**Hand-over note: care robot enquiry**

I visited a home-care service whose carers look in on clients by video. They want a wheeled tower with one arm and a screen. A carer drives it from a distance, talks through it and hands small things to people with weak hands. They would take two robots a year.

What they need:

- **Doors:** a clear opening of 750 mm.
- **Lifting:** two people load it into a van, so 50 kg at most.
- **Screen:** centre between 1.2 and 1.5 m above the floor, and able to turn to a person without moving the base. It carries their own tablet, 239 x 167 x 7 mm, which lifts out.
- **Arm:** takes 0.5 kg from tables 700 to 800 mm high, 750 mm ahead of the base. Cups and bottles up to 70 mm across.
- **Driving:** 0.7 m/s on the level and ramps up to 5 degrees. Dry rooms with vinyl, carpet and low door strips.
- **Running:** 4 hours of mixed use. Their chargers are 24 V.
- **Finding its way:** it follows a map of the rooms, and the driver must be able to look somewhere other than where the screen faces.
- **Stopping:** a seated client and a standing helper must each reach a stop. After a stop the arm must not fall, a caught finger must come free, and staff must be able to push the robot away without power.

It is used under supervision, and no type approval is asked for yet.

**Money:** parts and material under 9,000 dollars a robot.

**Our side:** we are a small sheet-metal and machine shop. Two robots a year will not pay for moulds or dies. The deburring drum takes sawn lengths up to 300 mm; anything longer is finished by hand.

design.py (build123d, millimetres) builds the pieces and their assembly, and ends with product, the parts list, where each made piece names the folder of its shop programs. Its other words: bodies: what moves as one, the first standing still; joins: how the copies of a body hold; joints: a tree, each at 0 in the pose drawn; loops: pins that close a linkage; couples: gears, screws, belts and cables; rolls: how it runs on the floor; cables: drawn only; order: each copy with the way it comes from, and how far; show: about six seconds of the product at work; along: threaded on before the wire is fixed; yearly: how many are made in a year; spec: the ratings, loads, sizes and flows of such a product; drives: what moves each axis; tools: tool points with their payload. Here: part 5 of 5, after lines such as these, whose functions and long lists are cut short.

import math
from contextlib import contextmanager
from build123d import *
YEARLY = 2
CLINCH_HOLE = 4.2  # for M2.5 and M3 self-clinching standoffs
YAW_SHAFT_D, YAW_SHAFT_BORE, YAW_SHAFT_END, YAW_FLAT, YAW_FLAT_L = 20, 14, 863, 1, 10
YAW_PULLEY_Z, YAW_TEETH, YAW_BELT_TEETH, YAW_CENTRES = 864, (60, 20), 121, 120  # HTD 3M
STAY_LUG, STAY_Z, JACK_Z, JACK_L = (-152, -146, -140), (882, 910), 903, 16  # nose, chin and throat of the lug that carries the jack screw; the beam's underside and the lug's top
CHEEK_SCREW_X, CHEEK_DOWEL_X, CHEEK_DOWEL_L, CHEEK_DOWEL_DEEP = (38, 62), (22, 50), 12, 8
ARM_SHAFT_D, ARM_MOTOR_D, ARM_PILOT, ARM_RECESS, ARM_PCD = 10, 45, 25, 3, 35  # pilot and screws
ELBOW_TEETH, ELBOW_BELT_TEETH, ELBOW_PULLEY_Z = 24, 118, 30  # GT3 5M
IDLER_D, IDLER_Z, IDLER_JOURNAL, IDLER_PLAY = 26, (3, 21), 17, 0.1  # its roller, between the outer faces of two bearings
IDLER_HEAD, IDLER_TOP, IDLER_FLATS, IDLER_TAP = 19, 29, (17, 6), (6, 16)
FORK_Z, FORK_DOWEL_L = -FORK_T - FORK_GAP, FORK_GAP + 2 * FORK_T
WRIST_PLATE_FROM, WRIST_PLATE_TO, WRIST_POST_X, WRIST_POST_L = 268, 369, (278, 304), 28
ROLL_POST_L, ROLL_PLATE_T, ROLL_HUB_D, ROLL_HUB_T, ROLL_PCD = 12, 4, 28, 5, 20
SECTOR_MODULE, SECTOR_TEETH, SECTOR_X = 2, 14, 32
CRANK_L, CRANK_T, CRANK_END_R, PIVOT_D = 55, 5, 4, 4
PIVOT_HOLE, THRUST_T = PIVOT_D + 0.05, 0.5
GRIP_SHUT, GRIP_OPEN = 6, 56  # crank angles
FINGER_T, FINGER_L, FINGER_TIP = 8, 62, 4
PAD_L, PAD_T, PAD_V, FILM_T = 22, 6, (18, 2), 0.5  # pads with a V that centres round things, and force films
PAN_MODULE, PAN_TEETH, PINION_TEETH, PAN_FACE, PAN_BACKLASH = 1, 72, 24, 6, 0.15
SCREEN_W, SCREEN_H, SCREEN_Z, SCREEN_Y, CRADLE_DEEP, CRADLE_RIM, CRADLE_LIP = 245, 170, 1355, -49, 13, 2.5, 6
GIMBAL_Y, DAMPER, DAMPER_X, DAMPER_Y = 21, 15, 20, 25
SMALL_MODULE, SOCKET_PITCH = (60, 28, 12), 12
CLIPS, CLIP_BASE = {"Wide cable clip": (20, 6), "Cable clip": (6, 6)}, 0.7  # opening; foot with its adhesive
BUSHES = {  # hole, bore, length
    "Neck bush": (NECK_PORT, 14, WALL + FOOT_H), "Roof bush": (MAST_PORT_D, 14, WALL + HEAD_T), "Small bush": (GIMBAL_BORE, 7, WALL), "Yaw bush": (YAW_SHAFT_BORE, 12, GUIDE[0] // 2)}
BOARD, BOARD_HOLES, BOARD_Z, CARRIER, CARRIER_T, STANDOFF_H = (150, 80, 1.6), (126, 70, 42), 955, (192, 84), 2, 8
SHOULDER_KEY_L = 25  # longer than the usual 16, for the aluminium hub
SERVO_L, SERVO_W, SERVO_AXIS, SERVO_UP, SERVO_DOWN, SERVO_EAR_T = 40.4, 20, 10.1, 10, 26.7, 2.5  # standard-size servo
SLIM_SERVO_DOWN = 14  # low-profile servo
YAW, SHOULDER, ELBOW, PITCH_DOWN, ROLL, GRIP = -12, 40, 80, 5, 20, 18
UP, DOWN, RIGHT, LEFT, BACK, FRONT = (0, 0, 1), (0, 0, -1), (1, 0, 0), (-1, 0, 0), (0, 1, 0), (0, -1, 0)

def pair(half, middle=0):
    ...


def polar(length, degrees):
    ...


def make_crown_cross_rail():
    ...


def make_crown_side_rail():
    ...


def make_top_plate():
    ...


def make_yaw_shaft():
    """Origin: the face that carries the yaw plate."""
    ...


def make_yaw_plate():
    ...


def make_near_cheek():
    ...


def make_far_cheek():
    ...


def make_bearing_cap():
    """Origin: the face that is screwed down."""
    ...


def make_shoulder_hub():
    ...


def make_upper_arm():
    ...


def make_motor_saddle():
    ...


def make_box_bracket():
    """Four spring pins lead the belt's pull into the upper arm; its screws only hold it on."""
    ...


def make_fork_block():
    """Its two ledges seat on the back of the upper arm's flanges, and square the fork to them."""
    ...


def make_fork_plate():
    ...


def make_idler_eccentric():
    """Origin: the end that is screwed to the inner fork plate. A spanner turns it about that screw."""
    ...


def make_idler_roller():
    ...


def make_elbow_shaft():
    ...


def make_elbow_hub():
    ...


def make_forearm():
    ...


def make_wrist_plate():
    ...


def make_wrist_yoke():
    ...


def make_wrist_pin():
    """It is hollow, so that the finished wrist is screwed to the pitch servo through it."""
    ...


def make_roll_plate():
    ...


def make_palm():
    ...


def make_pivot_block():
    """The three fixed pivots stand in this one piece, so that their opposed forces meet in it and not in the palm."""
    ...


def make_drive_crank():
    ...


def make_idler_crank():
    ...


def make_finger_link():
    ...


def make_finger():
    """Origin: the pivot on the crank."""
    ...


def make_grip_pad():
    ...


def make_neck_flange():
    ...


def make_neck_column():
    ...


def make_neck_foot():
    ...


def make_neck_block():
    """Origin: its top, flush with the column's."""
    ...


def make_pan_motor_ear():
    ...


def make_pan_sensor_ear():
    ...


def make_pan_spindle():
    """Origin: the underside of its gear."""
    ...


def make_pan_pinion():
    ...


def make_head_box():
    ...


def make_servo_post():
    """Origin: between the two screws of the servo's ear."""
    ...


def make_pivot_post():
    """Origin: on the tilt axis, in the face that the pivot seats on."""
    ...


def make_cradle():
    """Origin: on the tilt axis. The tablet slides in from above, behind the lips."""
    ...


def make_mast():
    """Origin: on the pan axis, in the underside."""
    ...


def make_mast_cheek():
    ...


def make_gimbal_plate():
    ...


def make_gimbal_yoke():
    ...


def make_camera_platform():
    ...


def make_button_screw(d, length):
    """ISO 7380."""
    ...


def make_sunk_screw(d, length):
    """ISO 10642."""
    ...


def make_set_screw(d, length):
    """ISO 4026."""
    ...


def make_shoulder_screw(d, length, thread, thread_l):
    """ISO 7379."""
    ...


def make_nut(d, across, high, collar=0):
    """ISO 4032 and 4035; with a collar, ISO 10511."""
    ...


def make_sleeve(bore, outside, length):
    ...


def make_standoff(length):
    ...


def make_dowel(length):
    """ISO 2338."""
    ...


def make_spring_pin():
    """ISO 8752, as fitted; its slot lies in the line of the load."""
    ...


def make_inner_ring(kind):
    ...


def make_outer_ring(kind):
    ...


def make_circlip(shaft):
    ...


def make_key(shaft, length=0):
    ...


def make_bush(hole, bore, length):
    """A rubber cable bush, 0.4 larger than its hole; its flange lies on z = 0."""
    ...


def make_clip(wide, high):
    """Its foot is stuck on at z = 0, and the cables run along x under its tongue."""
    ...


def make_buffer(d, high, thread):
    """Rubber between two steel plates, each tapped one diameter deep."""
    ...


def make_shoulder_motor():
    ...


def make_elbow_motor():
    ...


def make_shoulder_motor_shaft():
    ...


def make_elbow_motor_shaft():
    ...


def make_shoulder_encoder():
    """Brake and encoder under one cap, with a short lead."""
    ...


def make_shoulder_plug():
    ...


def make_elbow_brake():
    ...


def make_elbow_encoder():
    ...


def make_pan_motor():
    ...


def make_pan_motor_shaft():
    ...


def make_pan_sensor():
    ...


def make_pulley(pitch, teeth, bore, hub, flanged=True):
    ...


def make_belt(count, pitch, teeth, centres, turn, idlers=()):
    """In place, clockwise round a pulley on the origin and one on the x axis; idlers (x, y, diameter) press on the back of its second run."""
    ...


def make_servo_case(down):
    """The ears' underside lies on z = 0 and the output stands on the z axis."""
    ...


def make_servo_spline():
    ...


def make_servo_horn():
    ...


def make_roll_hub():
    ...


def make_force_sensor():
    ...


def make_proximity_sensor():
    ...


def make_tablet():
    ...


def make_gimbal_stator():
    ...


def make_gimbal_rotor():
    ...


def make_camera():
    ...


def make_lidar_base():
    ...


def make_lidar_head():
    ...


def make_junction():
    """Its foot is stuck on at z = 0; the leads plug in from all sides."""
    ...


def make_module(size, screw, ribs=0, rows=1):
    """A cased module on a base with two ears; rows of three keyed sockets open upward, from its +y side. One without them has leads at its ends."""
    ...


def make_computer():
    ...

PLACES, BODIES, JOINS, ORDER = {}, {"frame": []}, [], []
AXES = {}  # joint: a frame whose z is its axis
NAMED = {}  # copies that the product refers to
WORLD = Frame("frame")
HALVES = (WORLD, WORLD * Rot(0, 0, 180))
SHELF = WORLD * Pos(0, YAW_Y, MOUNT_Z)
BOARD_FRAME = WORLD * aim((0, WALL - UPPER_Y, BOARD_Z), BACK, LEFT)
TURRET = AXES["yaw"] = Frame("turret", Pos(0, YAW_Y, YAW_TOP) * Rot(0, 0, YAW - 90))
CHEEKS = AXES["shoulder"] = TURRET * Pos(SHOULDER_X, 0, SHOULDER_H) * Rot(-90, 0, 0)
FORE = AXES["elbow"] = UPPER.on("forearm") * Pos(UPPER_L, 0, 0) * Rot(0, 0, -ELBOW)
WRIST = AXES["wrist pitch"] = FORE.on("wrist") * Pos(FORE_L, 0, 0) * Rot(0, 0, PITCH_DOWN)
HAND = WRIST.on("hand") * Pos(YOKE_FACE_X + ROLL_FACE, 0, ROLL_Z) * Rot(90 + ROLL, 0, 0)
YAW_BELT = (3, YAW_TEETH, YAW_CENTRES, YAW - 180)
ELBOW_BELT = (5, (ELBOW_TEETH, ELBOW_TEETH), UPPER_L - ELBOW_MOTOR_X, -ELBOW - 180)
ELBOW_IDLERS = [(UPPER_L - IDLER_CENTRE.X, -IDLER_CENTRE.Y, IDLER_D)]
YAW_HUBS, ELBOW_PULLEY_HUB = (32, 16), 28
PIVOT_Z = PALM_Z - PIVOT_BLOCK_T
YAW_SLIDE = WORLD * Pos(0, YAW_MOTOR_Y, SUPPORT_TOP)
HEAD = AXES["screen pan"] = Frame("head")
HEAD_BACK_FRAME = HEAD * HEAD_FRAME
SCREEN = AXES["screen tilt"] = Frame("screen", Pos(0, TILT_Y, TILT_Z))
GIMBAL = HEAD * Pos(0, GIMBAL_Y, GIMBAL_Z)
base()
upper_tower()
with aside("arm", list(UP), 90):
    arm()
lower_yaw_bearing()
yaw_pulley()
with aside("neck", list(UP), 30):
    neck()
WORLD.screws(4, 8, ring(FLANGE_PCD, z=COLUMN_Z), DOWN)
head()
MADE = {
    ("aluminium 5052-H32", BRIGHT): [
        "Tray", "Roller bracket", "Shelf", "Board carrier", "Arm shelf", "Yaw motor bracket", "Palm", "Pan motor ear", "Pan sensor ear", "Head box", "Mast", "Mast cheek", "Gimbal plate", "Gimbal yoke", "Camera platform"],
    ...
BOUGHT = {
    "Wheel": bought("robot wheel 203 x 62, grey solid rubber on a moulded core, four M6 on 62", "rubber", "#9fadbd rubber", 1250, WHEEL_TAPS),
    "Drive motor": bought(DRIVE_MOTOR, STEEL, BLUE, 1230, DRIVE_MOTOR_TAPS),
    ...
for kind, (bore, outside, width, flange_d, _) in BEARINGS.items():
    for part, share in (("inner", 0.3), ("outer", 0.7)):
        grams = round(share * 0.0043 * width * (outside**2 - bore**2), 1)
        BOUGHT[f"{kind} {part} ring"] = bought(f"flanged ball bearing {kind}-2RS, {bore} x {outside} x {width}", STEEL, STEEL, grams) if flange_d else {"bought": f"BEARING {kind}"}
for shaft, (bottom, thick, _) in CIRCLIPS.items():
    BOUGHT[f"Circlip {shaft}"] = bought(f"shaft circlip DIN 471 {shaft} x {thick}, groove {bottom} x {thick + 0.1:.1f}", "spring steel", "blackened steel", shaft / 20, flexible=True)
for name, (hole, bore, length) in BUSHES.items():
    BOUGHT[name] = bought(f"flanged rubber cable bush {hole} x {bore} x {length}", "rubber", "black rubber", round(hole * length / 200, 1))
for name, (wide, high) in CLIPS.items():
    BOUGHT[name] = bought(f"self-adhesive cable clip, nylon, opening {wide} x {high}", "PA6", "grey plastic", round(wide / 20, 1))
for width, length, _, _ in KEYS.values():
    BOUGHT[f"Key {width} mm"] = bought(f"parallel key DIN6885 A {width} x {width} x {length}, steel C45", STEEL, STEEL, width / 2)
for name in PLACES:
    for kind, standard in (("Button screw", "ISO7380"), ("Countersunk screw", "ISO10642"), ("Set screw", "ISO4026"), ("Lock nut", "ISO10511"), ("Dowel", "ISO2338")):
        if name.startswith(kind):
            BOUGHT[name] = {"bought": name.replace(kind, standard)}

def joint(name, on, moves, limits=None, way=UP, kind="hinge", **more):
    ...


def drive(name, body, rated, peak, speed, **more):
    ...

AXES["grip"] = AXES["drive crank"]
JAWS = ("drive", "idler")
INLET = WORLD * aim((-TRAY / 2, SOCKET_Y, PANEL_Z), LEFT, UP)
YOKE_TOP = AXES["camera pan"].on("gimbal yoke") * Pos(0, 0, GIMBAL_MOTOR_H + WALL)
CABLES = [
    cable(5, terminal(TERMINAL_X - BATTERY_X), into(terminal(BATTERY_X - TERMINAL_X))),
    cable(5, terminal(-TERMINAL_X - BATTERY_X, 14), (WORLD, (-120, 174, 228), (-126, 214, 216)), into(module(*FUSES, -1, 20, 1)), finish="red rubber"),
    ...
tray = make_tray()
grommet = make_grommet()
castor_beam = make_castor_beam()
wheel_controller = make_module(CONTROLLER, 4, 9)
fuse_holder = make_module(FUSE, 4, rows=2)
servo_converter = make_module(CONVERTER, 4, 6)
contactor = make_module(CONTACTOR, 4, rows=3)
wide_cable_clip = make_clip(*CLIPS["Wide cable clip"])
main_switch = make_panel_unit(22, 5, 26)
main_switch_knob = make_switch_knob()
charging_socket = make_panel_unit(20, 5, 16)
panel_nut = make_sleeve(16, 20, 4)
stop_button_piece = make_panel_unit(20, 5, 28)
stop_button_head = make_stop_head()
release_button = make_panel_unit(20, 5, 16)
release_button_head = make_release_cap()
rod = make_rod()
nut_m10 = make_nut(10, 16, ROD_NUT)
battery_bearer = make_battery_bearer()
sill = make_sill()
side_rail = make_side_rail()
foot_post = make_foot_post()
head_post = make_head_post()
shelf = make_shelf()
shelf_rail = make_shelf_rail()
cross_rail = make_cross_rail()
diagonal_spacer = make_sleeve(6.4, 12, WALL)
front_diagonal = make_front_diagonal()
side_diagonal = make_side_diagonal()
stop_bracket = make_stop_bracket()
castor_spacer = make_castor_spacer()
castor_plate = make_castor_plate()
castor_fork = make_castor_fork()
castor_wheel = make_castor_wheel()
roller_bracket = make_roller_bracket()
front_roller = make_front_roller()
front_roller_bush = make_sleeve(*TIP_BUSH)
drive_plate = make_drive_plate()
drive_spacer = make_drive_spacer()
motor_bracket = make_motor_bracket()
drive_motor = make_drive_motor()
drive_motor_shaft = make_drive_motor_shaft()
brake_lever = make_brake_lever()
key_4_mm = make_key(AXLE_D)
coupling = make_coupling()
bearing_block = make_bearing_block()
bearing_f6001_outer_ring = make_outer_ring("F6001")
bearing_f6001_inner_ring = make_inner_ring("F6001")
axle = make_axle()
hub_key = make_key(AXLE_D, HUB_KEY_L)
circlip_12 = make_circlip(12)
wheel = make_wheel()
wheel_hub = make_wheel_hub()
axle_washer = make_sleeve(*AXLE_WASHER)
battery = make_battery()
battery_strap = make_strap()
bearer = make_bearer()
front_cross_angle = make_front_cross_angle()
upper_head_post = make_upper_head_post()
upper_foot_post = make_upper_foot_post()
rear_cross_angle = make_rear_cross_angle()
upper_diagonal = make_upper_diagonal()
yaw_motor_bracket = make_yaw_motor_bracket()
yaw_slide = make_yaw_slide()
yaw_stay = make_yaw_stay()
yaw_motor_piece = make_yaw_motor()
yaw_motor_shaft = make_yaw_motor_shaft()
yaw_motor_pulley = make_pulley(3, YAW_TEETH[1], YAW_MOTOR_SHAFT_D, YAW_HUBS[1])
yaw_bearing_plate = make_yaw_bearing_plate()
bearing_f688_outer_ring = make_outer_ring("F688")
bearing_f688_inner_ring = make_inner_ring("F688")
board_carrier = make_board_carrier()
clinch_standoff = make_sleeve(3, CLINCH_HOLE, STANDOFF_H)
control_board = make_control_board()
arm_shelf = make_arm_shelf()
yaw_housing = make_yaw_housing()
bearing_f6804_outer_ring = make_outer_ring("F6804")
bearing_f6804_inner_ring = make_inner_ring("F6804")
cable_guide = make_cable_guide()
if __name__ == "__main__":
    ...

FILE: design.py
    yaw_bush = make_bush(*BUSHES["Yaw bush"])
    top_plate = make_top_plate()
    crown_side_rail = make_crown_side_rail()
    crown_cross_rail = make_crown_cross_rail()
    far_cheek = make_far_cheek()
    bearing_f6800_outer_ring = make_outer_ring("F6800")
    bearing_f6800_inner_ring = make_inner_ring("F6800")
    shoulder_motor = make_shoulder_motor()
    shoulder_motor_shaft = make_shoulder_motor_shaft()
    shoulder_encoder = make_shoulder_encoder()
    shoulder_plug = make_shoulder_plug()
    shim = make_sleeve(ARM_SHAFT_D, 13, 1)
    shoulder_key = make_key(ARM_SHAFT_D, SHOULDER_KEY_L)
    upper_arm_piece = make_upper_arm()
    cable_clip = make_clip(*CLIPS["Cable clip"])
    shoulder_hub = make_shoulder_hub()
    motor_saddle = make_motor_saddle()
    elbow_motor = make_elbow_motor()
    elbow_motor_shaft = make_elbow_motor_shaft()
    elbow_brake = make_elbow_brake()
    elbow_encoder = make_elbow_encoder()
    forearm_piece = make_forearm()
    junction = make_junction()
    elbow_hub = make_elbow_hub()
    servo_piece = make_servo_case(SERVO_DOWN)
    servo_output = make_servo_spline()
    servo_horn = make_servo_horn()
    wrist_yoke = make_wrist_yoke()
    wrist_pin = make_wrist_pin()
    slim_servo = make_servo_case(SLIM_SERVO_DOWN)
    slim_servo_output = make_servo_spline()
    standoff_m3x12 = make_standoff(ROLL_POST_L)
    roll_plate = make_roll_plate()
    roll_hub = make_roll_hub()
    standoff_m3x28 = make_standoff(WRIST_POST_L)
    wrist_plate = make_wrist_plate()
    bearing_cap_piece = make_bearing_cap()
    bearing_6800_outer_ring = make_outer_ring("6800")
    bearing_6800_inner_ring = make_inner_ring("6800")
    palm = make_palm()
    proximity_sensor = make_proximity_sensor()
    pivot_block = make_pivot_block()
    thrust_washer = make_sleeve(4.2, 8, THRUST_T)
    drive_crank = make_drive_crank()
    finger_link = make_finger_link()
    finger = make_finger()
    force_sensor = make_force_sensor()
    grip_pad = make_grip_pad()
    pivot_screw = make_shoulder_screw(PIVOT_D, 6, 3, 7)
    idler_crank = make_idler_crank()
    elbow_shaft = make_elbow_shaft()
    key_3_mm = make_key(ARM_SHAFT_D)
    elbow_spacer = make_sleeve(ARM_SHAFT_D, 13, 3)
    fork_plate = make_fork_plate()
    fork_block = make_fork_block()
    dowel_4x12 = make_dowel(CHEEK_DOWEL_L)
    dowel_4x32 = make_dowel(FORK_DOWEL_L)
    spring_pin = make_spring_pin()
    idler_eccentric = make_idler_eccentric()
    idler_roller = make_idler_roller()
    bearing_f6703_outer_ring = make_outer_ring("F6703")
    bearing_f6703_inner_ring = make_inner_ring("F6703")
    idler_spacer = make_sleeve(IDLER_JOURNAL, IDLER_HEAD, IDLER_Z[0])
    circlip_10 = make_circlip(10)
    elbow_pulley = make_pulley(5, ELBOW_TEETH, ARM_SHAFT_D, ELBOW_PULLEY_HUB)
    elbow_belt = make_belt(ELBOW_BELT_TEETH, *ELBOW_BELT, ELBOW_IDLERS)
    box_bracket = make_box_bracket()

    near_cheek = make_near_cheek()
    yaw_plate = make_yaw_plate()
    yaw_shaft = make_yaw_shaft()
    circlip_20 = make_circlip(20)
    yaw_pulley_piece = make_pulley(3, YAW_TEETH[0], YAW_SHAFT_D, YAW_HUBS[0], flanged=False)
    yaw_belt = make_belt(YAW_BELT_TEETH, *YAW_BELT)
    neck_column = make_neck_column()
    neck_block = make_neck_block()
    bearing_f6803_outer_ring = make_outer_ring("F6803")
    bearing_f6803_inner_ring = make_inner_ring("F6803")
    pan_spindle = make_pan_spindle()
    circlip_17 = make_circlip(17)
    pan_sensor_ear = make_pan_sensor_ear()
    pan_sensor = make_pan_sensor()
    pan_sensor_shaft = make_pan_motor_shaft()
    sensor_nut = make_nut(10, 16, 5)
    pan_pinion = make_pan_pinion()
    pan_motor_ear = make_pan_motor_ear()
    pan_motor = make_pan_motor()
    pan_motor_shaft = make_pan_motor_shaft()
    neck_flange = make_neck_flange()
    neck_foot = make_neck_foot()
    neck_bush = make_bush(*BUSHES["Neck bush"])
    head_box = make_head_box()
    small_clinch_standoff = make_sleeve(2.5, CLINCH_HOLE, STANDOFF_H)
    computer = make_computer()
    gimbal_driver = make_module(SMALL_MODULE, 3, rows=2)
    head_converter = make_module(SMALL_MODULE, 3, rows=2)
    tilt_converter = make_module(SMALL_MODULE, 3, rows=0)
    mast_piece = make_mast()
    mast_cheek = make_mast_cheek()
    small_bush = make_bush(*BUSHES["Small bush"])
    roof_bush = make_bush(*BUSHES["Roof bush"])
    lidar = make_lidar_base()
    lidar_head = make_lidar_head()
    gimbal_plate = make_gimbal_plate()
    damper = make_buffer(DAMPER, DAMPER, 4)
    gimbal_motor = make_gimbal_stator()
    gimbal_motor_bell = make_gimbal_rotor()
    gimbal_yoke = make_gimbal_yoke()
    camera_platform = make_camera_platform()
    camera = make_camera()
    cradle = make_cradle()
    servo_post = make_servo_post()
    pivot_post = make_pivot_post()
    tilt_pivot_screw = make_shoulder_screw(6, 10, 5, 9.5)
    tablet = make_tablet()
    button_screw_m2_5x6 = make_button_screw(2.5, 6)
    button_screw_m3x5 = make_button_screw(3, 5)
    button_screw_m3x6 = make_button_screw(3, 6)
    button_screw_m3x8 = make_button_screw(3, 8)
    button_screw_m3x10 = make_button_screw(3, 10)
    button_screw_m3x12 = make_button_screw(3, 12)
    button_screw_m4x6 = make_button_screw(4, 6)
    button_screw_m4x8 = make_button_screw(4, 8)
    button_screw_m4x10 = make_button_screw(4, 10)
    button_screw_m4x12 = make_button_screw(4, 12)
    button_screw_m4x16 = make_button_screw(4, 16)
    button_screw_m4x20 = make_button_screw(4, 20)
    button_screw_m4x40 = make_button_screw(4, 40)
    button_screw_m5x12 = make_button_screw(5, 12)
    button_screw_m5x16 = make_button_screw(5, 16)
    button_screw_m5x20 = make_button_screw(5, 20)
    button_screw_m6x12 = make_button_screw(6, 12)
    button_screw_m6x16 = make_button_screw(6, 16)
    button_screw_m6x20 = make_button_screw(6, 20)
    button_screw_m6x25 = make_button_screw(6, 25)
    button_screw_m8x30 = make_button_screw(8, 30)
    button_screw_m8x35 = make_button_screw(8, 35)
    countersunk_screw_m3x10 = make_sunk_screw(3, 10)
    countersunk_screw_m4x12 = make_sunk_screw(4, 12)
    countersunk_screw_m4x16 = make_sunk_screw(4, 16)
    lock_nut_m4 = make_nut(4, 7, 3.2, 5)
    lock_nut_m5 = make_nut(5, 8, 4.7, 6.2)
    lock_nut_m6 = make_nut(6, 10, 5.2, 7)
    lock_nut_m8 = make_nut(8, 13, 6.8, 9.2)
    set_screw_m3x5 = make_set_screw(3, 5)
    set_screw_m4x4 = make_set_screw(4, 4)
    set_screw_m4x6 = make_set_screw(4, 6)
    set_screw_m4x16 = make_set_screw(4, JACK_L)

    assembly = Compound(children=[
        *[place * tray for place in PLACES["Tray"]],  # Tray
        *[place * grommet for place in PLACES["Grommet"]],  # Grommet
        *[place * castor_beam for place in PLACES["Castor beam"]],  # Castor beam
        *[place * wheel_controller for place in PLACES["Wheel controller"]],  # Wheel controller
        *[place * fuse_holder for place in PLACES["Fuse holder"]],  # Fuse holder
        *[place * servo_converter for place in PLACES["Servo converter"]],  # Servo converter
        *[place * contactor for place in PLACES["Contactor"]],  # Contactor
        *[place * wide_cable_clip for place in PLACES["Wide cable clip"]],  # Wide cable clip
        *[place * main_switch for place in PLACES["Main switch"]],  # Main switch
        *[place * main_switch_knob for place in PLACES["Main switch knob"]],  # Main switch knob
        *[place * charging_socket for place in PLACES["Charging socket"]],  # Charging socket
        *[place * panel_nut for place in PLACES["Panel nut"]],  # Panel nut
        *[place * stop_button_piece for place in PLACES["Stop button"]],  # Stop button
        *[place * stop_button_head for place in PLACES["Stop button head"]],  # Stop button head
        *[place * release_button for place in PLACES["Release button"]],  # Release button
        *[place * release_button_head for place in PLACES["Release button head"]],  # Release button head
        *[place * rod for place in PLACES["Rod"]],  # Rod
        *[place * nut_m10 for place in PLACES["Nut M10"]],  # Nut M10
        *[place * battery_bearer for place in PLACES["Battery bearer"]],  # Battery bearer
        *[place * sill for place in PLACES["Sill"]],  # Sill
        *[place * side_rail for place in PLACES["Side rail"]],  # Side rail
        *[place * foot_post for place in PLACES["Foot post"]],  # Foot post
        *[place * head_post for place in PLACES["Head post"]],  # Head post
        *[place * shelf for place in PLACES["Shelf"]],  # Shelf
        *[place * shelf_rail for place in PLACES["Shelf rail"]],  # Shelf rail
        *[place * cross_rail for place in PLACES["Cross rail"]],  # Cross rail
        *[place * diagonal_spacer for place in PLACES["Diagonal spacer"]],  # Diagonal spacer
        *[place * front_diagonal for place in PLACES["Front diagonal"]],  # Front diagonal
        *[place * side_diagonal for place in PLACES["Side diagonal"]],  # Side diagonal
        *[place * stop_bracket for place in PLACES["Stop bracket"]],  # Stop bracket
        *[place * castor_spacer for place in PLACES["Castor spacer"]],  # Castor spacer
        *[place * castor_plate for place in PLACES["Castor plate"]],  # Castor plate
        *[place * castor_fork for place in PLACES["Castor fork"]],  # Castor fork
        *[place * castor_wheel for place in PLACES["Castor wheel"]],  # Castor wheel
        *[place * roller_bracket for place in PLACES["Roller bracket"]],  # Roller bracket
        *[place * front_roller for place in PLACES["Front roller"]],  # Front roller
        *[place * front_roller_bush for place in PLACES["Front roller bush"]],  # Front roller bush
        *[place * drive_plate for place in PLACES["Drive plate"]],  # Drive plate
        *[place * drive_spacer for place in PLACES["Drive spacer"]],  # Drive spacer
        *[place * motor_bracket for place in PLACES["Motor bracket"]],  # Motor bracket
        *[place * drive_motor for place in PLACES["Drive motor"]],  # Drive motor
        *[place * drive_motor_shaft for place in PLACES["Drive motor shaft"]],  # Drive motor shaft
        *[place * brake_lever for place in PLACES["Brake lever"]],  # Brake lever
        *[place * key_4_mm for place in PLACES["Key 4 mm"]],  # Key 4 mm
        *[place * coupling for place in PLACES["Coupling"]],  # Coupling
        *[place * bearing_block for place in PLACES["Bearing block"]],  # Bearing block
        *[place * bearing_f6001_outer_ring for place in PLACES["F6001 outer ring"]],  # F6001 outer ring
        *[place * bearing_f6001_inner_ring for place in PLACES["F6001 inner ring"]],  # F6001 inner ring
        *[place * axle for place in PLACES["Axle"]],  # Axle
        *[place * hub_key for place in PLACES["Hub key"]],  # Hub key
        *[place * circlip_12 for place in PLACES["Circlip 12"]],  # Circlip 12
        *[place * wheel for place in PLACES["Wheel"]],  # Wheel
        *[place * wheel_hub for place in PLACES["Wheel hub"]],  # Wheel hub
        *[place * axle_washer for place in PLACES["Axle washer"]],  # Axle washer
        *[place * battery for place in PLACES["Battery"]],  # Battery
        *[place * battery_strap for place in PLACES["Battery strap"]],  # Battery strap
        *[place * bearer for place in PLACES["Bearer"]],  # Bearer
        *[place * front_cross_angle for place in PLACES["Front cross angle"]],  # Front cross angle
        *[place * upper_head_post for place in PLACES["Upper head post"]],  # Upper head post
        *[place * upper_foot_post for place in PLACES["Upper foot post"]],  # Upper foot post
        *[place * rear_cross_angle for place in PLACES["Rear cross angle"]],  # Rear cross angle
        *[place * upper_diagonal for place in PLACES["Upper diagonal"]],  # Upper diagonal
        *[place * yaw_motor_bracket for place in PLACES["Yaw motor bracket"]],  # Yaw motor bracket
        *[place * yaw_slide for place in PLACES["Yaw slide"]],  # Yaw slide
        *[place * yaw_stay for place in PLACES["Yaw stay"]],  # Yaw stay
        *[place * yaw_motor_piece for place in PLACES["Yaw motor"]],  # Yaw motor
        *[place * yaw_motor_shaft for place in PLACES["Yaw motor shaft"]],  # Yaw motor shaft
        *[place * yaw_motor_pulley for place in PLACES["Yaw motor pulley"]],  # Yaw motor pulley
        *[place * yaw_bearing_plate for place in PLACES["Yaw bearing plate"]],  # Yaw bearing plate
        *[place * bearing_f688_outer_ring for place in PLACES["F688 outer ring"]],  # F688 outer ring
        *[place * bearing_f688_inner_ring for place in PLACES["F688 inner ring"]],  # F688 inner ring
        *[place * board_carrier for place in PLACES["Board carrier"]],  # Board carrier
        *[place * clinch_standoff for place in PLACES["Clinch standoff"]],  # Clinch standoff
        *[place * control_board for place in PLACES["Control board"]],  # Control board
        *[place * arm_shelf for place in PLACES["Arm shelf"]],  # Arm shelf
        *[place * yaw_housing for place in PLACES["Yaw housing"]],  # Yaw housing
        *[place * bearing_f6804_outer_ring for place in PLACES["F6804 outer ring"]],  # F6804 outer ring
        *[place * bearing_f6804_inner_ring for place in PLACES["F6804 inner ring"]],  # F6804 inner ring
        *[place * cable_guide for place in PLACES["Cable guide"]],  # Cable guide
        *[place * yaw_bush for place in PLACES["Yaw bush"]],  # Yaw bush
        *[place * top_plate for place in PLACES["Top plate"]],  # Top plate
        *[place * crown_side_rail for place in PLACES["Crown side rail"]],  # Crown side rail
        *[place * crown_cross_rail for place in PLACES["Crown cross rail"]],  # Crown cross rail
        *[place * far_cheek for place in PLACES["Far cheek"]],  # Far cheek
        *[place * bearing_f6800_outer_ring for place in PLACES["F6800 outer ring"]],  # F6800 outer ring
        *[place * bearing_f6800_inner_ring for place in PLACES["F6800 inner ring"]],  # F6800 inner ring
        *[place * shoulder_motor for place in PLACES["Shoulder motor"]],  # Shoulder motor
        *[place * shoulder_motor_shaft for place in PLACES["Shoulder motor shaft"]],  # Shoulder motor shaft
        *[place * shoulder_encoder for place in PLACES["Shoulder encoder"]],  # Shoulder encoder
        *[place * shoulder_plug for place in PLACES["Shoulder plug"]],  # Shoulder plug
        *[place * shim for place in PLACES["Shim"]],  # Shim
        *[place * shoulder_key for place in PLACES["Shoulder key"]],  # Shoulder key
        *[place * upper_arm_piece for place in PLACES["Upper arm"]],  # Upper arm
        *[place * cable_clip for place in PLACES["Cable clip"]],  # Cable clip
        *[place * shoulder_hub for place in PLACES["Shoulder hub"]],  # Shoulder hub
        *[place * motor_saddle for place in PLACES["Motor saddle"]],  # Motor saddle
        *[place * elbow_motor for place in PLACES["Elbow motor"]],  # Elbow motor
        *[place * elbow_motor_shaft for place in PLACES["Elbow motor shaft"]],  # Elbow motor shaft
        *[place * elbow_brake for place in PLACES["Elbow brake"]],  # Elbow brake
        *[place * elbow_encoder for place in PLACES["Elbow encoder"]],  # Elbow encoder
        *[place * forearm_piece for place in PLACES["Forearm"]],  # Forearm
        *[place * junction for place in PLACES["Junction"]],  # Junction
        *[place * elbow_hub for place in PLACES["Elbow hub"]],  # Elbow hub
        *[place * servo_piece for place in PLACES["Servo"]],  # Servo
        *[place * servo_output for place in PLACES["Servo output"]],  # Servo output
        *[place * servo_horn for place in PLACES["Servo horn"]],  # Servo horn
        *[place * wrist_yoke for place in PLACES["Wrist yoke"]],  # Wrist yoke
        *[place * wrist_pin for place in PLACES["Wrist pin"]],  # Wrist pin
        *[place * slim_servo for place in PLACES["Slim servo"]],  # Slim servo
        *[place * slim_servo_output for place in PLACES["Slim servo output"]],  # Slim servo output
        *[place * standoff_m3x12 for place in PLACES["Standoff M3x12"]],  # Standoff M3x12
        *[place * roll_plate for place in PLACES["Roll plate"]],  # Roll plate
        *[place * roll_hub for place in PLACES["Roll hub"]],  # Roll hub
        *[place * standoff_m3x28 for place in PLACES["Standoff M3x28"]],  # Standoff M3x28
        *[place * wrist_plate for place in PLACES["Wrist plate"]],  # Wrist plate
        *[place * bearing_cap_piece for place in PLACES["Bearing cap"]],  # Bearing cap
        *[place * bearing_6800_outer_ring for place in PLACES["6800 outer ring"]],  # 6800 outer ring
        *[place * bearing_6800_inner_ring for place in PLACES["6800 inner ring"]],  # 6800 inner ring
        *[place * palm for place in PLACES["Palm"]],  # Palm
        *[place * proximity_sensor for place in PLACES["Proximity sensor"]],  # Proximity sensor
        *[place * pivot_block for place in PLACES["Pivot block"]],  # Pivot block
        *[place * thrust_washer for place in PLACES["Thrust washer"]],  # Thrust washer
        *[place * drive_crank for place in PLACES["Drive crank"]],  # Drive crank
        *[place * finger_link for place in PLACES["Finger link"]],  # Finger link
        *[place * finger for place in PLACES["Finger"]],  # Finger
        *[place * force_sensor for place in PLACES["Force sensor"]],  # Force sensor
        *[place * grip_pad for place in PLACES["Grip pad"]],  # Grip pad
        *[place * pivot_screw for place in PLACES["Pivot screw"]],  # Pivot screw
        *[place * idler_crank for place in PLACES["Idler crank"]],  # Idler crank
        *[place * elbow_shaft for place in PLACES["Elbow shaft"]],  # Elbow shaft
        *[place * key_3_mm for place in PLACES["Key 3 mm"]],  # Key 3 mm
        *[place * elbow_spacer for place in PLACES["Elbow spacer"]],  # Elbow spacer
        *[place * fork_plate for place in PLACES["Fork plate"]],  # Fork plate
        *[place * fork_block for place in PLACES["Fork block"]],  # Fork block
        *[place * dowel_4x12 for place in PLACES["Dowel 4x12"]],  # Dowel 4x12
        *[place * dowel_4x32 for place in PLACES["Dowel 4x32"]],  # Dowel 4x32
        *[place * spring_pin for place in PLACES["Spring pin"]],  # Spring pin
        *[place * idler_eccentric for place in PLACES["Idler eccentric"]],  # Idler eccentric
        *[place * idler_roller for place in PLACES["Idler roller"]],  # Idler roller
        *[place * bearing_f6703_outer_ring for place in PLACES["F6703 outer ring"]],  # F6703 outer ring
        *[place * bearing_f6703_inner_ring for place in PLACES["F6703 inner ring"]],  # F6703 inner ring
        *[place * idler_spacer for place in PLACES["Idler spacer"]],  # Idler spacer
        *[place * circlip_10 for place in PLACES["Circlip 10"]],  # Circlip 10
        *[place * elbow_pulley for place in PLACES["Elbow pulley"]],  # Elbow pulley
        *[place * elbow_belt for place in PLACES["Elbow belt"]],  # Elbow belt
        *[place * box_bracket for place in PLACES["Box bracket"]],  # Box bracket
        *[place * near_cheek for place in PLACES["Near cheek"]],  # Near cheek
        *[place * yaw_plate for place in PLACES["Yaw plate"]],  # Yaw plate
        *[place * yaw_shaft for place in PLACES["Yaw shaft"]],  # Yaw shaft
        *[place * circlip_20 for place in PLACES["Circlip 20"]],  # Circlip 20
        *[place * yaw_pulley_piece for place in PLACES["Yaw pulley"]],  # Yaw pulley
        *[place * yaw_belt for place in PLACES["Yaw belt"]],  # Yaw belt
        *[place * neck_column for place in PLACES["Neck column"]],  # Neck column
        *[place * neck_block for place in PLACES["Neck block"]],  # Neck block
        *[place * bearing_f6803_outer_ring for place in PLACES["F6803 outer ring"]],  # F6803 outer ring
        *[place * bearing_f6803_inner_ring for place in PLACES["F6803 inner ring"]],  # F6803 inner ring
        *[place * pan_spindle for place in PLACES["Pan spindle"]],  # Pan spindle
        *[place * circlip_17 for place in PLACES["Circlip 17"]],  # Circlip 17
        *[place * pan_sensor_ear for place in PLACES["Pan sensor ear"]],  # Pan sensor ear
        *[place * pan_sensor for place in PLACES["Pan sensor"]],  # Pan sensor
        *[place * pan_sensor_shaft for place in PLACES["Pan sensor shaft"]],  # Pan sensor shaft
        *[place * sensor_nut for place in PLACES["Sensor nut"]],  # Sensor nut
        *[place * pan_pinion for place in PLACES["Pan pinion"]],  # Pan pinion
        *[place * pan_motor_ear for place in PLACES["Pan motor ear"]],  # Pan motor ear
        *[place * pan_motor for place in PLACES["Pan motor"]],  # Pan motor
        *[place * pan_motor_shaft for place in PLACES["Pan motor shaft"]],  # Pan motor shaft
        *[place * neck_flange for place in PLACES["Neck flange"]],  # Neck flange
        *[place * neck_foot for place in PLACES["Neck foot"]],  # Neck foot
        *[place * neck_bush for place in PLACES["Neck bush"]],  # Neck bush
        *[place * head_box for place in PLACES["Head box"]],  # Head box
        *[place * small_clinch_standoff for place in PLACES["Small clinch standoff"]],  # Small clinch standoff
        *[place * computer for place in PLACES["Computer"]],  # Computer
        *[place * gimbal_driver for place in PLACES["Gimbal driver"]],  # Gimbal driver
        *[place * head_converter for place in PLACES["Head converter"]],  # Head converter
        *[place * tilt_converter for place in PLACES["Tilt converter"]],  # Tilt converter
        *[place * mast_piece for place in PLACES["Mast"]],  # Mast
        *[place * mast_cheek for place in PLACES["Mast cheek"]],  # Mast cheek
        *[place * small_bush for place in PLACES["Small bush"]],  # Small bush
        *[place * roof_bush for place in PLACES["Roof bush"]],  # Roof bush
        *[place * lidar for place in PLACES["Lidar"]],  # Lidar
        *[place * lidar_head for place in PLACES["Lidar head"]],  # Lidar head
        *[place * gimbal_plate for place in PLACES["Gimbal plate"]],  # Gimbal plate
        *[place * damper for place in PLACES["Damper"]],  # Damper
        *[place * gimbal_motor for place in PLACES["Gimbal motor"]],  # Gimbal motor
        *[place * gimbal_motor_bell for place in PLACES["Gimbal motor bell"]],  # Gimbal motor bell
        *[place * gimbal_yoke for place in PLACES["Gimbal yoke"]],  # Gimbal yoke
        *[place * camera_platform for place in PLACES["Camera platform"]],  # Camera platform
        *[place * camera for place in PLACES["Camera"]],  # Camera
        *[place * cradle for place in PLACES["Cradle"]],  # Cradle
        *[place * servo_post for place in PLACES["Servo post"]],  # Servo post
        *[place * pivot_post for place in PLACES["Pivot post"]],  # Pivot post
        *[place * tilt_pivot_screw for place in PLACES["Tilt pivot screw"]],  # Tilt pivot screw
        *[place * tablet for place in PLACES["Tablet"]],  # Tablet
        *[place * button_screw_m2_5x6 for place in PLACES["Button screw M2.5x6"]],  # Button screw M2.5x6
        *[place * button_screw_m3x5 for place in PLACES["Button screw M3x5"]],  # Button screw M3x5
        *[place * button_screw_m3x6 for place in PLACES["Button screw M3x6"]],  # Button screw M3x6
        *[place * button_screw_m3x8 for place in PLACES["Button screw M3x8"]],  # Button screw M3x8
        *[place * button_screw_m3x10 for place in PLACES["Button screw M3x10"]],  # Button screw M3x10
        *[place * button_screw_m3x12 for place in PLACES["Button screw M3x12"]],  # Button screw M3x12
        *[place * button_screw_m4x6 for place in PLACES["Button screw M4x6"]],  # Button screw M4x6
        *[place * button_screw_m4x8 for place in PLACES["Button screw M4x8"]],  # Button screw M4x8
        *[place * button_screw_m4x10 for place in PLACES["Button screw M4x10"]],  # Button screw M4x10
        *[place * button_screw_m4x12 for place in PLACES["Button screw M4x12"]],  # Button screw M4x12
        *[place * button_screw_m4x16 for place in PLACES["Button screw M4x16"]],  # Button screw M4x16
        *[place * button_screw_m4x20 for place in PLACES["Button screw M4x20"]],  # Button screw M4x20
        *[place * button_screw_m4x40 for place in PLACES["Button screw M4x40"]],  # Button screw M4x40
        *[place * button_screw_m5x12 for place in PLACES["Button screw M5x12"]],  # Button screw M5x12
        *[place * button_screw_m5x16 for place in PLACES["Button screw M5x16"]],  # Button screw M5x16
        *[place * button_screw_m5x20 for place in PLACES["Button screw M5x20"]],  # Button screw M5x20
        *[place * button_screw_m6x12 for place in PLACES["Button screw M6x12"]],  # Button screw M6x12
        *[place * button_screw_m6x16 for place in PLACES["Button screw M6x16"]],  # Button screw M6x16
        *[place * button_screw_m6x20 for place in PLACES["Button screw M6x20"]],  # Button screw M6x20
        *[place * button_screw_m6x25 for place in PLACES["Button screw M6x25"]],  # Button screw M6x25
        *[place * button_screw_m8x30 for place in PLACES["Button screw M8x30"]],  # Button screw M8x30
        *[place * button_screw_m8x35 for place in PLACES["Button screw M8x35"]],  # Button screw M8x35
        *[place * countersunk_screw_m3x10 for place in PLACES["Countersunk screw M3x10"]],  # Countersunk screw M3x10
        *[place * countersunk_screw_m4x12 for place in PLACES["Countersunk screw M4x12"]],  # Countersunk screw M4x12
        *[place * countersunk_screw_m4x16 for place in PLACES["Countersunk screw M4x16"]],  # Countersunk screw M4x16
        *[place * lock_nut_m4 for place in PLACES["Lock nut M4"]],  # Lock nut M4
        *[place * lock_nut_m5 for place in PLACES["Lock nut M5"]],  # Lock nut M5
        *[place * lock_nut_m6 for place in PLACES["Lock nut M6"]],  # Lock nut M6
        *[place * lock_nut_m8 for place in PLACES["Lock nut M8"]],  # Lock nut M8
        *[place * set_screw_m3x5 for place in PLACES["Set screw M3x5"]],  # Set screw M3x5
        *[place * set_screw_m4x4 for place in PLACES["Set screw M4x4"]],  # Set screw M4x4
        *[place * set_screw_m4x6 for place in PLACES["Set screw M4x6"]],  # Set screw M4x6
        *[place * set_screw_m4x16 for place in PLACES["Set screw M4x16"]],  # Set screw M4x16
    ])

product = {
    "name": "Telepresence and assistive robot with one arm",
    "yearly": YEARLY,
    "pieces": {
        **{name: {"folder": name.lower().replace(" ", "_"), "material": material, "finish": finish} for (material, finish), names in MADE.items() for name in names},
        **BOUGHT,
    },
    "bodies": BODIES,
    "joins": JOINS,
    "joints": [
        joint("left wheel", "frame", "left wheel"),
        joint("right wheel", "frame", "right wheel"),
        joint("castor swivel", "frame", "castor swivel"),
        joint("castor wheel", "castor swivel", "castor wheel"),
        *[joint(name, "frame", name) for name in ("left front roller", "right front roller")],
        joint("yaw", "frame", "turret", pair(80, -YAW)),  # the driven axes' ranges are the controller's limits
        joint("yaw pinion", "frame", "yaw pinion"),
        joint("shoulder", "turret", "upper arm", (-60 - SHOULDER, 70 - SHOULDER)),  # beyond 55 degrees of yaw the controller ends it at 60 down, clear of the tower
        joint("elbow", "upper arm", "forearm", (-ELBOW, 135 - ELBOW), DOWN),
        joint("elbow pulley", "upper arm", "elbow pulley", way=DOWN),
        joint("elbow idler", "upper arm", "elbow idler", way=DOWN),
        joint("wrist pitch", "forearm", "wrist", pair(90, -PITCH_DOWN)),
        joint("wrist roll", "wrist", "hand", pair(90, -ROLL)),
        joint("grip", "hand", "drive crank", (GRIP_SHUT - GRIP, GRIP_OPEN - GRIP)),
        joint("idler crank", "hand", "idler crank"),
        *[joint(f"{jaw} link", "hand", f"{jaw} link") for jaw in JAWS],
        *[joint(f"{jaw} finger", f"{jaw} crank", f"{jaw} finger") for jaw in JAWS],
        joint("screen pan", "frame", "head", pair(90)),
        joint("pan motor pinion", "frame", "pan motor pinion"),
        joint("pan sensor pinion", "frame", "pan sensor pinion"),
        joint("screen tilt", "head", "screen", pair(25)),
        joint("tablet", "screen", "tablet", (0, SCREEN_H), kind="slide", comes_out=True),
        joint("camera pan", "head", "gimbal yoke", pair(80)),
        joint("camera tilt", "gimbal yoke", "camera", pair(40)),
        joint("lidar", "head", "lidar head"),
        joint("main switch", "frame", "main switch", (0, 90), holds_by=NAMED["main switch"]),
        *[joint(name, "frame", name, (0, 4), DOWN, "slide", holds_by=NAMED[name]) for name in ("low stop", "high stop")],
        joint("arm release", "frame", "arm release", (0, 2), DOWN, "slide", holds_by=NAMED["arm release"]),
        *[joint(name, "frame", name, (0, 90), holds_by=NAMED[name]) for name in ("left wheel brake lever", "right wheel brake lever")],
    ],
    "loops": [{"between": [f"{jaw} link", f"{jaw} finger"], "at": AXES[f"{jaw} knuckle"].point(), "axis": HAND.way()} for jaw in JAWS],
    "couples": [
        {"follows": "yaw pinion", "drive": "yaw", "between": ["Yaw motor pulley-1", "Yaw pulley-1"], "belt": "Yaw belt-1"},
        {"follows": "elbow pulley", "drive": "elbow", "between": ["Elbow pulley-2", "Elbow pulley-1"], "belt": "Elbow belt-1"},
        {"follows": "elbow idler", "drive": "elbow", "between": ["Idler roller-1", "Elbow pulley-1"], "belt": "Elbow belt-1", "crossed": True},
        {"follows": "idler crank", "drive": "grip", "ratio": -1, "between": ["Idler crank-1", "Drive crank-1"]},
        *[{"follows": f"pan {name} pinion", "drive": "screen pan", "ratio": -PAN_TEETH / PINION_TEETH, "between": [NAMED[f"{name} pinion"], "Pan spindle-1"]} for name in ("motor", "sensor")],
    ],
    "rolls": {"along": list(FRONT), "wheels": [*[[name, NAMED[f"{name} tyre"]] for name in ("left wheel", "right wheel")], ["castor wheel", "Castor wheel-1"]]},
    "drives": [
        drive("left wheel", "left wheel", 4, 10, 450, brake=True),  # with the gears' friction the brakes give 2.3 to 3.5 N m at each wheel; standing on 5 degrees takes 1.9
        drive("right wheel", "right wheel", 4, 10, 450, brake=True),
        drive("yaw", "yaw pinion", 5, 8, 30),
        drive("shoulder", "upper arm", 16, 24, 25, brake=True),
        drive("elbow", "elbow pulley", 8, 12, 35, brake=True),  # the belt carries 14 N m on 24 teeth at this speed
        drive("wrist pitch", "wrist", 1.8, 5.4, 90),
        drive("wrist roll", "hand", 1.2, 3.5, 90),
        drive("grip", "drive crank", 1.2, 3.5, 45),  # the force films end the squeeze at 20 N; the linkage bears the servo's peak
        drive("screen pan", "pan motor pinion", 1.6, 3, 45),
        drive("screen tilt", "screen", 1.8, 5.4, 20),  # the servo's torque limit is set to 1 N m, 8 N at the screen's lower edge, for fingers' sake
        drive("camera pan", "gimbal yoke", 0.1, 0.1, 90),
        drive("camera tilt", "camera", 0.1, 0.1, 90),
        drive("lidar", "lidar head", 0.005, 0.01, 1800),
    ],
    "tools": [{"on": "Palm-1", "at": HAND.point((SECTOR_X + polar(CRANK_L, GRIP).X + FINGER_L - PAD_L / 2, 0, PIVOT_Z + FINGER_T / 2)), "payload_kg": 0.5}],
    "cables": CABLES,
    "order": ORDER,
    "show": [
        {"move": {"roll": 300, "lidar": 720, "screen pan": 35, "camera pan": -35}, "seconds": 1.5},
        {"move": {"yaw": 45, "shoulder": -35, "elbow": -55, "wrist pitch": 25, "wrist roll": -ROLL, "grip": GRIP_OPEN - GRIP, "screen tilt": -15, "camera tilt": 25, "lidar": 1440}, "seconds": 2},
        {"move": {"grip": GRIP_SHUT - GRIP + 4, "lidar": 1800}, "seconds": 0.8},
        {"move": {"yaw": -30, "shoulder": -10, "elbow": 10, "wrist pitch": 40, "wrist roll": 45, "screen pan": -30, "screen tilt": 0, "camera pan": 30, "camera tilt": 0, "lidar": 2520}, "seconds": 2},
    ],
    # The robot tips forward at 12 degrees as it stands, and at 9.5 with the loaded arm level, which takes 3.6 N m of braking at each wheel, on a slope as on the level.
    # A brake acts through the gears, whose friction adds to it: 0.04 N m +-15% x 50 / (0.75 to 0.65) is 2.3 to 3.5 N m. The controllers hold slowing and reversing to 3.
    # It is for level floors and, with the arm folded to one side, ramps to 5 degrees. On ramps, and whenever the arm is not so folded, the controllers hold it to 0.5 m/s, at which a step that stops the wheels can't overturn it.
    "spec": {"grams": 42600, "volts": 24, "run_hours": 4},
}
